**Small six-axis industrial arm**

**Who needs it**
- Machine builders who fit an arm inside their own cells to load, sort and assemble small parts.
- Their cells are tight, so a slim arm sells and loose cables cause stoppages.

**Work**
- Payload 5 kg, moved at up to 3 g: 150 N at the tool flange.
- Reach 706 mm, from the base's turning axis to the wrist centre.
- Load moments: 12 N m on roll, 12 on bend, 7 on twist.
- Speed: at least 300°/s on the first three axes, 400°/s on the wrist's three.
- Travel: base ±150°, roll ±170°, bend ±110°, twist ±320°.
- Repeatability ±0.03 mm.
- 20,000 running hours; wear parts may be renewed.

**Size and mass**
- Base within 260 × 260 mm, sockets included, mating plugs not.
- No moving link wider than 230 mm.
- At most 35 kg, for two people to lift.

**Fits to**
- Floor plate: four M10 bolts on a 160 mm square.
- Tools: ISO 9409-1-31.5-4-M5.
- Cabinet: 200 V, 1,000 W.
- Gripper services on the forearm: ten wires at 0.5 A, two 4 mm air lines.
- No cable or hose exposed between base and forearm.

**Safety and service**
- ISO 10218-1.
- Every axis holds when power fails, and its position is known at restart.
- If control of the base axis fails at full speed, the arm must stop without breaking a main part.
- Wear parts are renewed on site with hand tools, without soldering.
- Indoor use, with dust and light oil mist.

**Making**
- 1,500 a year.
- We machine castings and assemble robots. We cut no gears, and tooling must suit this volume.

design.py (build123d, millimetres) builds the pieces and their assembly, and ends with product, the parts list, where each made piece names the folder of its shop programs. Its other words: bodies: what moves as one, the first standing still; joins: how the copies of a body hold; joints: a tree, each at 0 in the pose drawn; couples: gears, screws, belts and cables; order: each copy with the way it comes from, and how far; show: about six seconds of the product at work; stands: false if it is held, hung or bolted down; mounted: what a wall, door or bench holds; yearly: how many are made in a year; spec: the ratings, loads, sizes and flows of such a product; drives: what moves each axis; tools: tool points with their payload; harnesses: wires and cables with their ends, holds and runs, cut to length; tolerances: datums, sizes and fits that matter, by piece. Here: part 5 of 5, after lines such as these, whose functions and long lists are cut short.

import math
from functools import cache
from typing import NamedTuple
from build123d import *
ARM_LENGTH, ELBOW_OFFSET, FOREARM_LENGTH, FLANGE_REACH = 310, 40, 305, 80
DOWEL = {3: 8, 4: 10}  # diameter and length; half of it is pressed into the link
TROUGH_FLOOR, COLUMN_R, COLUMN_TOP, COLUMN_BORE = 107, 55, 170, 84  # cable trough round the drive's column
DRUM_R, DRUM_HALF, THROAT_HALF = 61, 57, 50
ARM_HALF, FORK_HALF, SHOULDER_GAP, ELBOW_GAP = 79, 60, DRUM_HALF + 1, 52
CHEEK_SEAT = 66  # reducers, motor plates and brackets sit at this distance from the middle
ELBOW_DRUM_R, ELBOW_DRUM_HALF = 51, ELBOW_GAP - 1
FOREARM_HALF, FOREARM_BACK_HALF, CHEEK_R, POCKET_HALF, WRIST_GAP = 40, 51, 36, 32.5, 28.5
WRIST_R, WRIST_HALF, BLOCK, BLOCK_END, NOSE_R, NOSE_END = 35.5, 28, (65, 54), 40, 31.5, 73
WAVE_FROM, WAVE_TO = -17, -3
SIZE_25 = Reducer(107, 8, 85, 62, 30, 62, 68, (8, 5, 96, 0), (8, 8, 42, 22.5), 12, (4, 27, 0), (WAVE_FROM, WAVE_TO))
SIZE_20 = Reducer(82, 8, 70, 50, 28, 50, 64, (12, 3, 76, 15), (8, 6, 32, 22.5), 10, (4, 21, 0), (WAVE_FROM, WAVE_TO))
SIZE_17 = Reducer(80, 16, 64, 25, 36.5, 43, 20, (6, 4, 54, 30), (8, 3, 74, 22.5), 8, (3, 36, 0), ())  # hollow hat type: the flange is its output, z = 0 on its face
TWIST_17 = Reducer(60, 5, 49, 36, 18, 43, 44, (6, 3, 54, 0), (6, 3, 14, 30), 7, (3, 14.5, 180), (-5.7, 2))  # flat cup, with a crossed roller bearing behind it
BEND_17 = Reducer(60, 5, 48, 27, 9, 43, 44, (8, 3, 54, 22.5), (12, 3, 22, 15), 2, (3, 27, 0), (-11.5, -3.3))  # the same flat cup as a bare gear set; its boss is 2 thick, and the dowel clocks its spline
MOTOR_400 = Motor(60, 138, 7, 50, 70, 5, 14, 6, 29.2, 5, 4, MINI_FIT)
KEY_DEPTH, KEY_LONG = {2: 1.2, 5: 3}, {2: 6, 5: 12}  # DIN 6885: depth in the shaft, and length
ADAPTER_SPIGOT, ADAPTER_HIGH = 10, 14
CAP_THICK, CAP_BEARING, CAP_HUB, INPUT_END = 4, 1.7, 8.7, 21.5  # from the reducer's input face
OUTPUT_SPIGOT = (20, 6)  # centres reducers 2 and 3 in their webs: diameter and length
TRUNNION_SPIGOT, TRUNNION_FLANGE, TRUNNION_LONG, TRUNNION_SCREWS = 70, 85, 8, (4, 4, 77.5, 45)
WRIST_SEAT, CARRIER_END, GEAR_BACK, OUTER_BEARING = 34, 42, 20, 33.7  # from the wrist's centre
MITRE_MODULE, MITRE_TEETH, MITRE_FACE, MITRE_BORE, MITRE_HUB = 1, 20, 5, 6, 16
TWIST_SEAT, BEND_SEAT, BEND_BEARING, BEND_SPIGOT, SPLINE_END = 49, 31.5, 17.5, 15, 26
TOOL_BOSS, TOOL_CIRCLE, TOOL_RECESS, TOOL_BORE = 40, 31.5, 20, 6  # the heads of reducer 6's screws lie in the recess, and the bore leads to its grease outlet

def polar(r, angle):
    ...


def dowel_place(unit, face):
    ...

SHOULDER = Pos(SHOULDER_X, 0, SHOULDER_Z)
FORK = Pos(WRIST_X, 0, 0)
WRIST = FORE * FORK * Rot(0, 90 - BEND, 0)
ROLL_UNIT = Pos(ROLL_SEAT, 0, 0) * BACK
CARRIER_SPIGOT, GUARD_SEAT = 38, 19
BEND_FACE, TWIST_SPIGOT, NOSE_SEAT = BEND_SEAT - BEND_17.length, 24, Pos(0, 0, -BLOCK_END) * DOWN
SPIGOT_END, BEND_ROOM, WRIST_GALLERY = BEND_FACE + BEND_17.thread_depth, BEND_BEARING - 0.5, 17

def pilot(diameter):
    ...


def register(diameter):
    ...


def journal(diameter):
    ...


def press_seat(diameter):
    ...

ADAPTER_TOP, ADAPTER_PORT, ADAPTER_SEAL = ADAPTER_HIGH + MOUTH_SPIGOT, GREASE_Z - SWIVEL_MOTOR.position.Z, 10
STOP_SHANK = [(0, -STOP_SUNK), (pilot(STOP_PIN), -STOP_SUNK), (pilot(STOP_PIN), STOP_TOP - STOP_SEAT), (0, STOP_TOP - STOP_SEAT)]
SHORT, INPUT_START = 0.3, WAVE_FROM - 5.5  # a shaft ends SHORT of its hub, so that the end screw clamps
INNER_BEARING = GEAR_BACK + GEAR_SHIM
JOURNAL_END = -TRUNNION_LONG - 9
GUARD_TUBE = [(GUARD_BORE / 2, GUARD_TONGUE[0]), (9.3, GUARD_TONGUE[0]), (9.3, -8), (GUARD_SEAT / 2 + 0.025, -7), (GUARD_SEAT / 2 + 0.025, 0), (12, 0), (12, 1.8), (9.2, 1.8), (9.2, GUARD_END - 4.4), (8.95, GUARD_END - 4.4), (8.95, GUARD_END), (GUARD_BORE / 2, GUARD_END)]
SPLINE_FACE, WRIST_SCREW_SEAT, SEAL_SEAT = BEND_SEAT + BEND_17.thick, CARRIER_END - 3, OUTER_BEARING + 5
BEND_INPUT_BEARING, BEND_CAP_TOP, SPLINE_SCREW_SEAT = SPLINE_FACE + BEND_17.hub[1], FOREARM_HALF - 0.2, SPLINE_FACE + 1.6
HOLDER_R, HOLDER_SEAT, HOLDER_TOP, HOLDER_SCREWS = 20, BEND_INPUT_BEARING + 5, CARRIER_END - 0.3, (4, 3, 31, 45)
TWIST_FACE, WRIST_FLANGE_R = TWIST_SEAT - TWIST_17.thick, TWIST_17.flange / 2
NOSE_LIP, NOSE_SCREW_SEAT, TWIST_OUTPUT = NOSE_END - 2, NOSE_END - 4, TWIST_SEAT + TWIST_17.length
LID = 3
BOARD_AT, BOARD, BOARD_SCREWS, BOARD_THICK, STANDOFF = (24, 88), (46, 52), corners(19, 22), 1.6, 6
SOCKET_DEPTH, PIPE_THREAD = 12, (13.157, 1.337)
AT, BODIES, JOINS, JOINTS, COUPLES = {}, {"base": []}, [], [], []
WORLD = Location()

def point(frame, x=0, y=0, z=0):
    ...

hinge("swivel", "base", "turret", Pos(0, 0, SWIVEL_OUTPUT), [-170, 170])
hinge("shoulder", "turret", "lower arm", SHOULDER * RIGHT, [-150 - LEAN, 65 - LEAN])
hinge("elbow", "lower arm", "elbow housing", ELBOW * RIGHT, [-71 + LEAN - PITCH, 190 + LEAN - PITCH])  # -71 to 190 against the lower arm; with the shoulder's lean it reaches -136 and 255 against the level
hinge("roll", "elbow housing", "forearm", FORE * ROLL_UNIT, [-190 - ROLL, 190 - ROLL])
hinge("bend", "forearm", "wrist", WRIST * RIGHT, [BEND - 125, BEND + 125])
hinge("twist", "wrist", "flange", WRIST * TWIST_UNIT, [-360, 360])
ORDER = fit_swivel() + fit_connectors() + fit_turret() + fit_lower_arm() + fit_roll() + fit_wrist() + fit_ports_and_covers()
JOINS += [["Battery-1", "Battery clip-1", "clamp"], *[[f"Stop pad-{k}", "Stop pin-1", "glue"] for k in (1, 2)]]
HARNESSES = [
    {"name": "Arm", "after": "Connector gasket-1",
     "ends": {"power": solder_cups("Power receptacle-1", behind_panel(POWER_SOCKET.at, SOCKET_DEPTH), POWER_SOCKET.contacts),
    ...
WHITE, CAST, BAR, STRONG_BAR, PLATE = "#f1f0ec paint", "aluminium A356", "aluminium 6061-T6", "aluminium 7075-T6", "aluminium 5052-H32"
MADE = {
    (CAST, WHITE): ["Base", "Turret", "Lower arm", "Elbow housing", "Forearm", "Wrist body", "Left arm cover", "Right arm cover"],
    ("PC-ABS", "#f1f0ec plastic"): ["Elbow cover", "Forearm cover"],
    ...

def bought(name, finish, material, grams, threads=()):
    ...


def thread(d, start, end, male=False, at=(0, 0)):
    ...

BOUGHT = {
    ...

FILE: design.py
    **{f"Shim {d}": bought(f"shim ring {size}, picked to fit", "steel", "steel", grams) for d, size, grams in ((6, "6x10x0.5", 0.2), (37, "33.5x37x1", 1.4))},
    **{f"Dowel {d}x{long}": {"bought": f"ISO2338 {d}x{long}"} for d, long in DOWEL.items()},
    **{f"Key {w}x{w}": bought(f"parallel key DIN 6885 A {w}x{w}x{long}", "steel", "steel C45", round(w * w * long / 140, 1)) for w, long in KEY_LONG.items()},
    # cap screws are class 12.9, and cover screws are painted after fitting
    **{piece: {"bought": f"{norm} {piece.split(',')[0].split()[-1]}"} for piece in AT
       for kind, norm in (("Cap screw", "ISO4762"), ("Button screw", "ISO7380"), ("Set screw", "ISO4026"), ("Washer", "ISO7089"), ("Nut", "ISO4032")) if piece.startswith(kind)},
    **{f"Cover screw {size}": {"bought": f"ISO4762 {size}", "finish": WHITE} for size in ("M3x8", "M3x10", "M4x10")},
    **{f"Grease plug M{d}": bought(f"hexagon socket screw plug M{d} with collar", "steel", "steel", d * d / 16, [thread(d, 0, -5, True)]) for d in (5, 6, 8)},
    "Sealing washer M4": bought("bonded sealing washer M4, steel with an NBR lip", "steel", "steel", 0.4),
    "End washer M3": bought("hardened shaft-end washer 3.2x12x1", "steel", "steel", 0.8),
    "Standoff": bought("hexagon standoff M3x6 male-female", "brass", "brass", 1, [thread(3, 0, -LID, True), thread(3, STANDOFF, 1)]),
    "Cable liner": bought("flanged polymer bush 38x42x22", "dark grey plastic", "PA6", 10),
    "Tube bush": bought("push-on nylon bush with a rounded mouth, for 1/2 inch EMT conduit", "white plastic", "PA6", 2),
    "Power receptacle": bought("MIL-DTL-5015 box receptacle 28-21, 37 pins, 13 A 500 V", "#59603f paint", "aluminium", 70),
    "Encoder receptacle": bought("MIL-DTL-5015 box receptacle 20-29, 17 pins", "#59603f paint", "aluminium", 38),

    "User socket": bought("panel socket M12, 12 solder contacts", "nickel", "brass", 9, [thread(12, 0, -6, True)]),
    "Lock nut": bought("flat lock nut M12x1, 14 across flats", "nickel", "brass", 1.4, [thread(12, 0, 2.8)]),
    "Dust cap": bought("dust cap for an M12 socket", "black plastic", "TPE", 1),
    "Air inlet": bought("bulkhead air fitting Rc 1/4 to 4 mm push-in", "nickel", "brass", 22, [thread(12, 0, -6, True), {**thread(12, 14, 3), "d": PIPE_THREAD[0], "pitch": PIPE_THREAD[1]}]),
    "Air elbow": bought("swivelling push-in air elbow M5 for 4 mm tube, with a barbed tail", "black plastic", "PBT", 3, [thread(5, 0, -3.5, True)]),
    "Release collar": bought("swivelling push-in air elbow M5 for 4 mm tube, with a barbed tail", "#2f45c8 plastic", "acetal (POM)", 0.1),
    "Tie mount": bought("screw-on cable tie mount", "black plastic", "PA6", 0.7),
    "Battery": bought("lithium thionyl chloride cell ER6V 3.6 V 2 Ah with leads and plug, encoder back-up", "#5a3c8c plastic", "steel", 17),
    "Battery clip": bought("nylon P-clip 14.5 mm", "white plastic", "PA6", 1),
}

# Joint, motor, rated and peak N m, degrees a second. The ratios are 80, 100, 85.7, 80, 80 and 50.
# Rated is the lesser of the reducer's rating and what the motor gives through the gearing, at 70 to 75 %.
# The roll's hollow shaft has 0.27 N m of seal drag besides: (0.48 x 1.6 x 0.97 - 0.27) x 50 x 0.7 = 16.6.
# The payload's centre lies within 50 mm of the flange at full reach. The controller keeps the elbow above -63 degrees unless the forearm is rolled under 10.
DRIVES = [("swivel", "Motor 400 W {}-1", 76, 178, 376), ("shoulder", "Motor 400 W {}-2", 82, 178, 350), ("elbow", "Motor 200 W {}-1", 40, 96, 400),
          ("roll", "Motor 150 W {}-1", 16, 30, 450), ("bend", "Motor 100 W {}-1", 15, 28, 450), ("twist", "Motor 100 W {}-2", 11, 18, 720)]


def fits(*seats):
    """Tolerances of a turned piece's seats, each as radius, z and class."""
    return {"features": [{"at": [0, r, z], "size": size} for r, z, size in seats]}


def in_line(face, *seats, zone=0.02, more=()):
    """Seats on one axis, each as a point and a class. A face and the first seat are the datums."""
    (first, size), *others = seats
    return {"datums": [face, first], "features": [{"at": first, "size": size}, *[{"at": at, "size": size, "position": zone} for at, size in others], *more]}


def drum_seats(frame, half, unit):
    face = CHEEK_SEAT - unit.length
    return in_line(point(frame, 0, -half, 40), (point(frame, 0, 4 - half, 32.5), "H7"), (point(frame, 0, face - 3, OUTPUT_SPIGOT[0] / 2), "H7"))


CLOCKED = {"size": "H7", "position": 0.02}  # a pilot and its dowel hole, or two bores in line, cut in one set-up
RESET = {"size": "H7", "position": 0.07}  # the same, in another set-up than the datums: axis 4 passes axis 5 within 0.035, and the dowel lies in a slot
TOLERANCES = {
    "Tool flange": {"general": "ISO 2768-mK", "datums": [[0, TOOL_CIRCLE / 2, FLANGE_REACH], [0, TOOL_BOSS / 2, FLANGE_REACH - 3], [TOOL_CIRCLE / 2, 0, FLANGE_REACH - 3]],
                    "features": [{"at": [0, TOOL_BOSS / 2, FLANGE_REACH - 3], "size": "h8", "ra": 0.8}, {"at": [0, TOOL_RECESS / 2, FLANGE_REACH - 3], "size": "H7"},
                                 {"at": [TOOL_CIRCLE / 2, 0, FLANGE_REACH - 3], "size": "H7", "position": 0.05}, {"at": [0, TWIST_17.output / 2, TWIST_OUTPUT - 1], **CLOCKED},
                                 {"at": [*polar(*TWIST_17.dowel[1:]), TWIST_OUTPUT + 2], **CLOCKED}]},
    "Turret": drum_seats(SHOULDER, DRUM_HALF, SIZE_25),
    "Lower arm": in_line([SIZE_25.body / 2 + 2, CHEEK_SEAT, -10], *[([d / 2, y, z], "H7") for z, gap, unit in ((0, SHOULDER_GAP, SIZE_25), (ARM_LENGTH, ELBOW_GAP, SIZE_20))
                                                                    for d, y in ((unit.body, gap + 4), (TRUNNION_SPIGOT, -gap - 4))], zone=0.04),
    "Elbow housing": drum_seats(WORLD, ELBOW_DRUM_HALF, SIZE_20),
    "Forearm": in_line(point(FORK, 0, BEND_SEAT, 27), (point(FORK, 0, BEND_SEAT + 3, BEND_17.flange / 2), "H7"), (point(FORK, 0, 3 - WRIST_SEAT, CARRIER_SPIGOT / 2), "H7"), zone=0.03,
                       more=[{"at": point(ROLL_UNIT, 0, SIZE_17.flange / 2, 0.5), **RESET}, {"at": point(dowel_place(SIZE_17, ROLL_UNIT), z=-2), **RESET}]),
    "Wrist body": in_line([0, WRIST_HALF, 33.5], ([0, BEND_BEARING + 3, 31], [-0.021, 0.009]), ([0, BEND_FACE + 1, register(BEND_SPIGOT)], "js6"), ([0, BEND_FACE - 1, 5.5], "H7"), ([0, 4 - WRIST_HALF, 18.5], "H7"), zone=0.025),  # 62 K7
    "Guard tube": fits((GUARD_TUBE[3][0], -3, "js7")),
    "Stop pin": fits((STOP_SHANK[1][0], -10, "js7")),
    "Motor adapter": fits((MOTOR_400.pilot / 2, 2, "H7"), (pilot(COLUMN_BORE), 8, "js7"), (pilot(SIZE_25.mouth), ADAPTER_HIGH + 0.6, "js7"), (17.5, ADAPTER_SEAL + 2, "H8")),
    **{f"{axis} input cap": fits((14, CAP_THICK, "H7"), (pilot(unit.mouth), -1, "js7")) for axis, unit in (("Shoulder", SIZE_25), ("Elbow", SIZE_20))},
    "Input shaft": fits((journal(8), INPUT_START + 2, "js5"), (journal(15), CAP_THICK, "js5"), (press_seat(14), WAVE_TO - 5, "js5"), (press_seat(14), CAP_HUB + 5, "js5")),
    "Input pulley": fits((7, CAP_HUB + 5, "JS7")),
    "Trunnion": fits((journal(50), JOURNAL_END + 3, "js5"), (pilot(TRUNNION_SPIGOT), -4, "js7")),
    "Bend sleeve": in_line([0, BEND_17.flange / 2 - 1, WRIST_GAP], ([0, journal(50), BEND_BEARING + 3], "js5"), ([0, BEND_17.body / 2, WRIST_GAP - 1.5], "H5"), zone=0.01),
    "Bend input cap": in_line([0, BEND_17.flange / 2 - 3, SPLINE_FACE], ([0, register(BEND_17.mouth), SPLINE_FACE - 0.6], "js6"), ([0, 9.5, OUTER_BEARING + 2], "H6"), zone=0.01),
    "Bend seal holder": fits((8, HOLDER_SEAT + 1.5, "H8")),
    "Bend input shaft": fits((journal(5), SPIGOT_END - 2, "js5"), (press_seat(8), BEND_INPUT_BEARING - 3, "js5"), (journal(10), HOLDER_SEAT - 2, "js5")),
    "Mitre gear shaft": fits((press_seat(MITRE_BORE), GEAR_BACK - 4, "js5"), (journal(8), OUTER_BEARING, "js5")),
    "Cross gear carrier": fits((8, INNER_BEARING + 3, "H7"), (8, OUTER_BEARING + 3, "H7"), (journal(25), WRIST_HALF - 3, "js5"), (pilot(CARRIER_SPIGOT), WRIST_SEAT - 2, "js7")),
    "Twist gear carrier": fits((8, INNER_BEARING + 3, "H7"), (8, OUTER_BEARING + 3, "H7"), (pilot(TWIST_SPIGOT), BLOCK_END - 3, "js7"), (pilot(TWIST_17.mouth), TWIST_FACE + 0.6, "js7")),
    "Wrist nose": fits((TWIST_17.body / 2, TWIST_SEAT + 5, "H7"), (23, NOSE_LIP - 2, "H8")),
}


def pose(seconds, *angles):
    return {"move": {drive[0]: angle for drive, angle in zip(DRIVES, angles)}, "seconds": seconds}


product = {
    "name": "Six-axis industrial robot arm, 5 kg payload",
    "yearly": 1500,
    "pieces": {**{piece: {"folder": piece.lower().replace(" ", "_"), "material": material, "finish": finish} for (material, finish), pieces in MADE.items() for piece in pieces}, **BOUGHT},
    "bodies": BODIES,
    "joins": JOINS,
    "joints": JOINTS,
    "couples": COUPLES,
    "drives": [{"joint": joint, "by": [motor.format("stator"), motor.format("rotor")], "rated": rated, "peak": peak, "speed": speed, "brake": True, **({"with": "bend"} if joint == "twist" else {})}
               for joint, motor, rated, peak, speed in DRIVES],
    "tools": [{"on": "Tool flange-1", "at": point(WRIST, z=-FLANGE_REACH), "payload_kg": 5}],
    "harnesses": HARNESSES,
    "order": ORDER,
    "show": [pose(1.2, 60, -45, 25, -10, 15, 0), pose(0.6, 60, -75, 28, -10, 42, 0), pose(0.6, 60, -45, 25, -10, 15, 0), pose(1.2, 0, -30, 50, 170, 140, 180),
             pose(1.2, -110, -45, 25, -10, 15, -180), pose(0.6, -110, -75, 28, -10, 42, -180), pose(1.2, 0, 0, 0, 0, 0, 0)],
    "tolerances": TOLERANCES,
    "stands": False,
    "mounted": ["Base-1"],
    "spec": {"grams": 27000, "volts": 200, "watts": 1000, "mates": [["Tool flange-1", "PCD 31.5"]],
             "loads": [{"on": "Tool flange-1", "newtons": 150},  # the payload at 3 g
                       *[{"joint": joint, "newton_metres": moment} for joint, moment in (("roll", 12), ("bend", 12), ("twist", 7))]]},
}
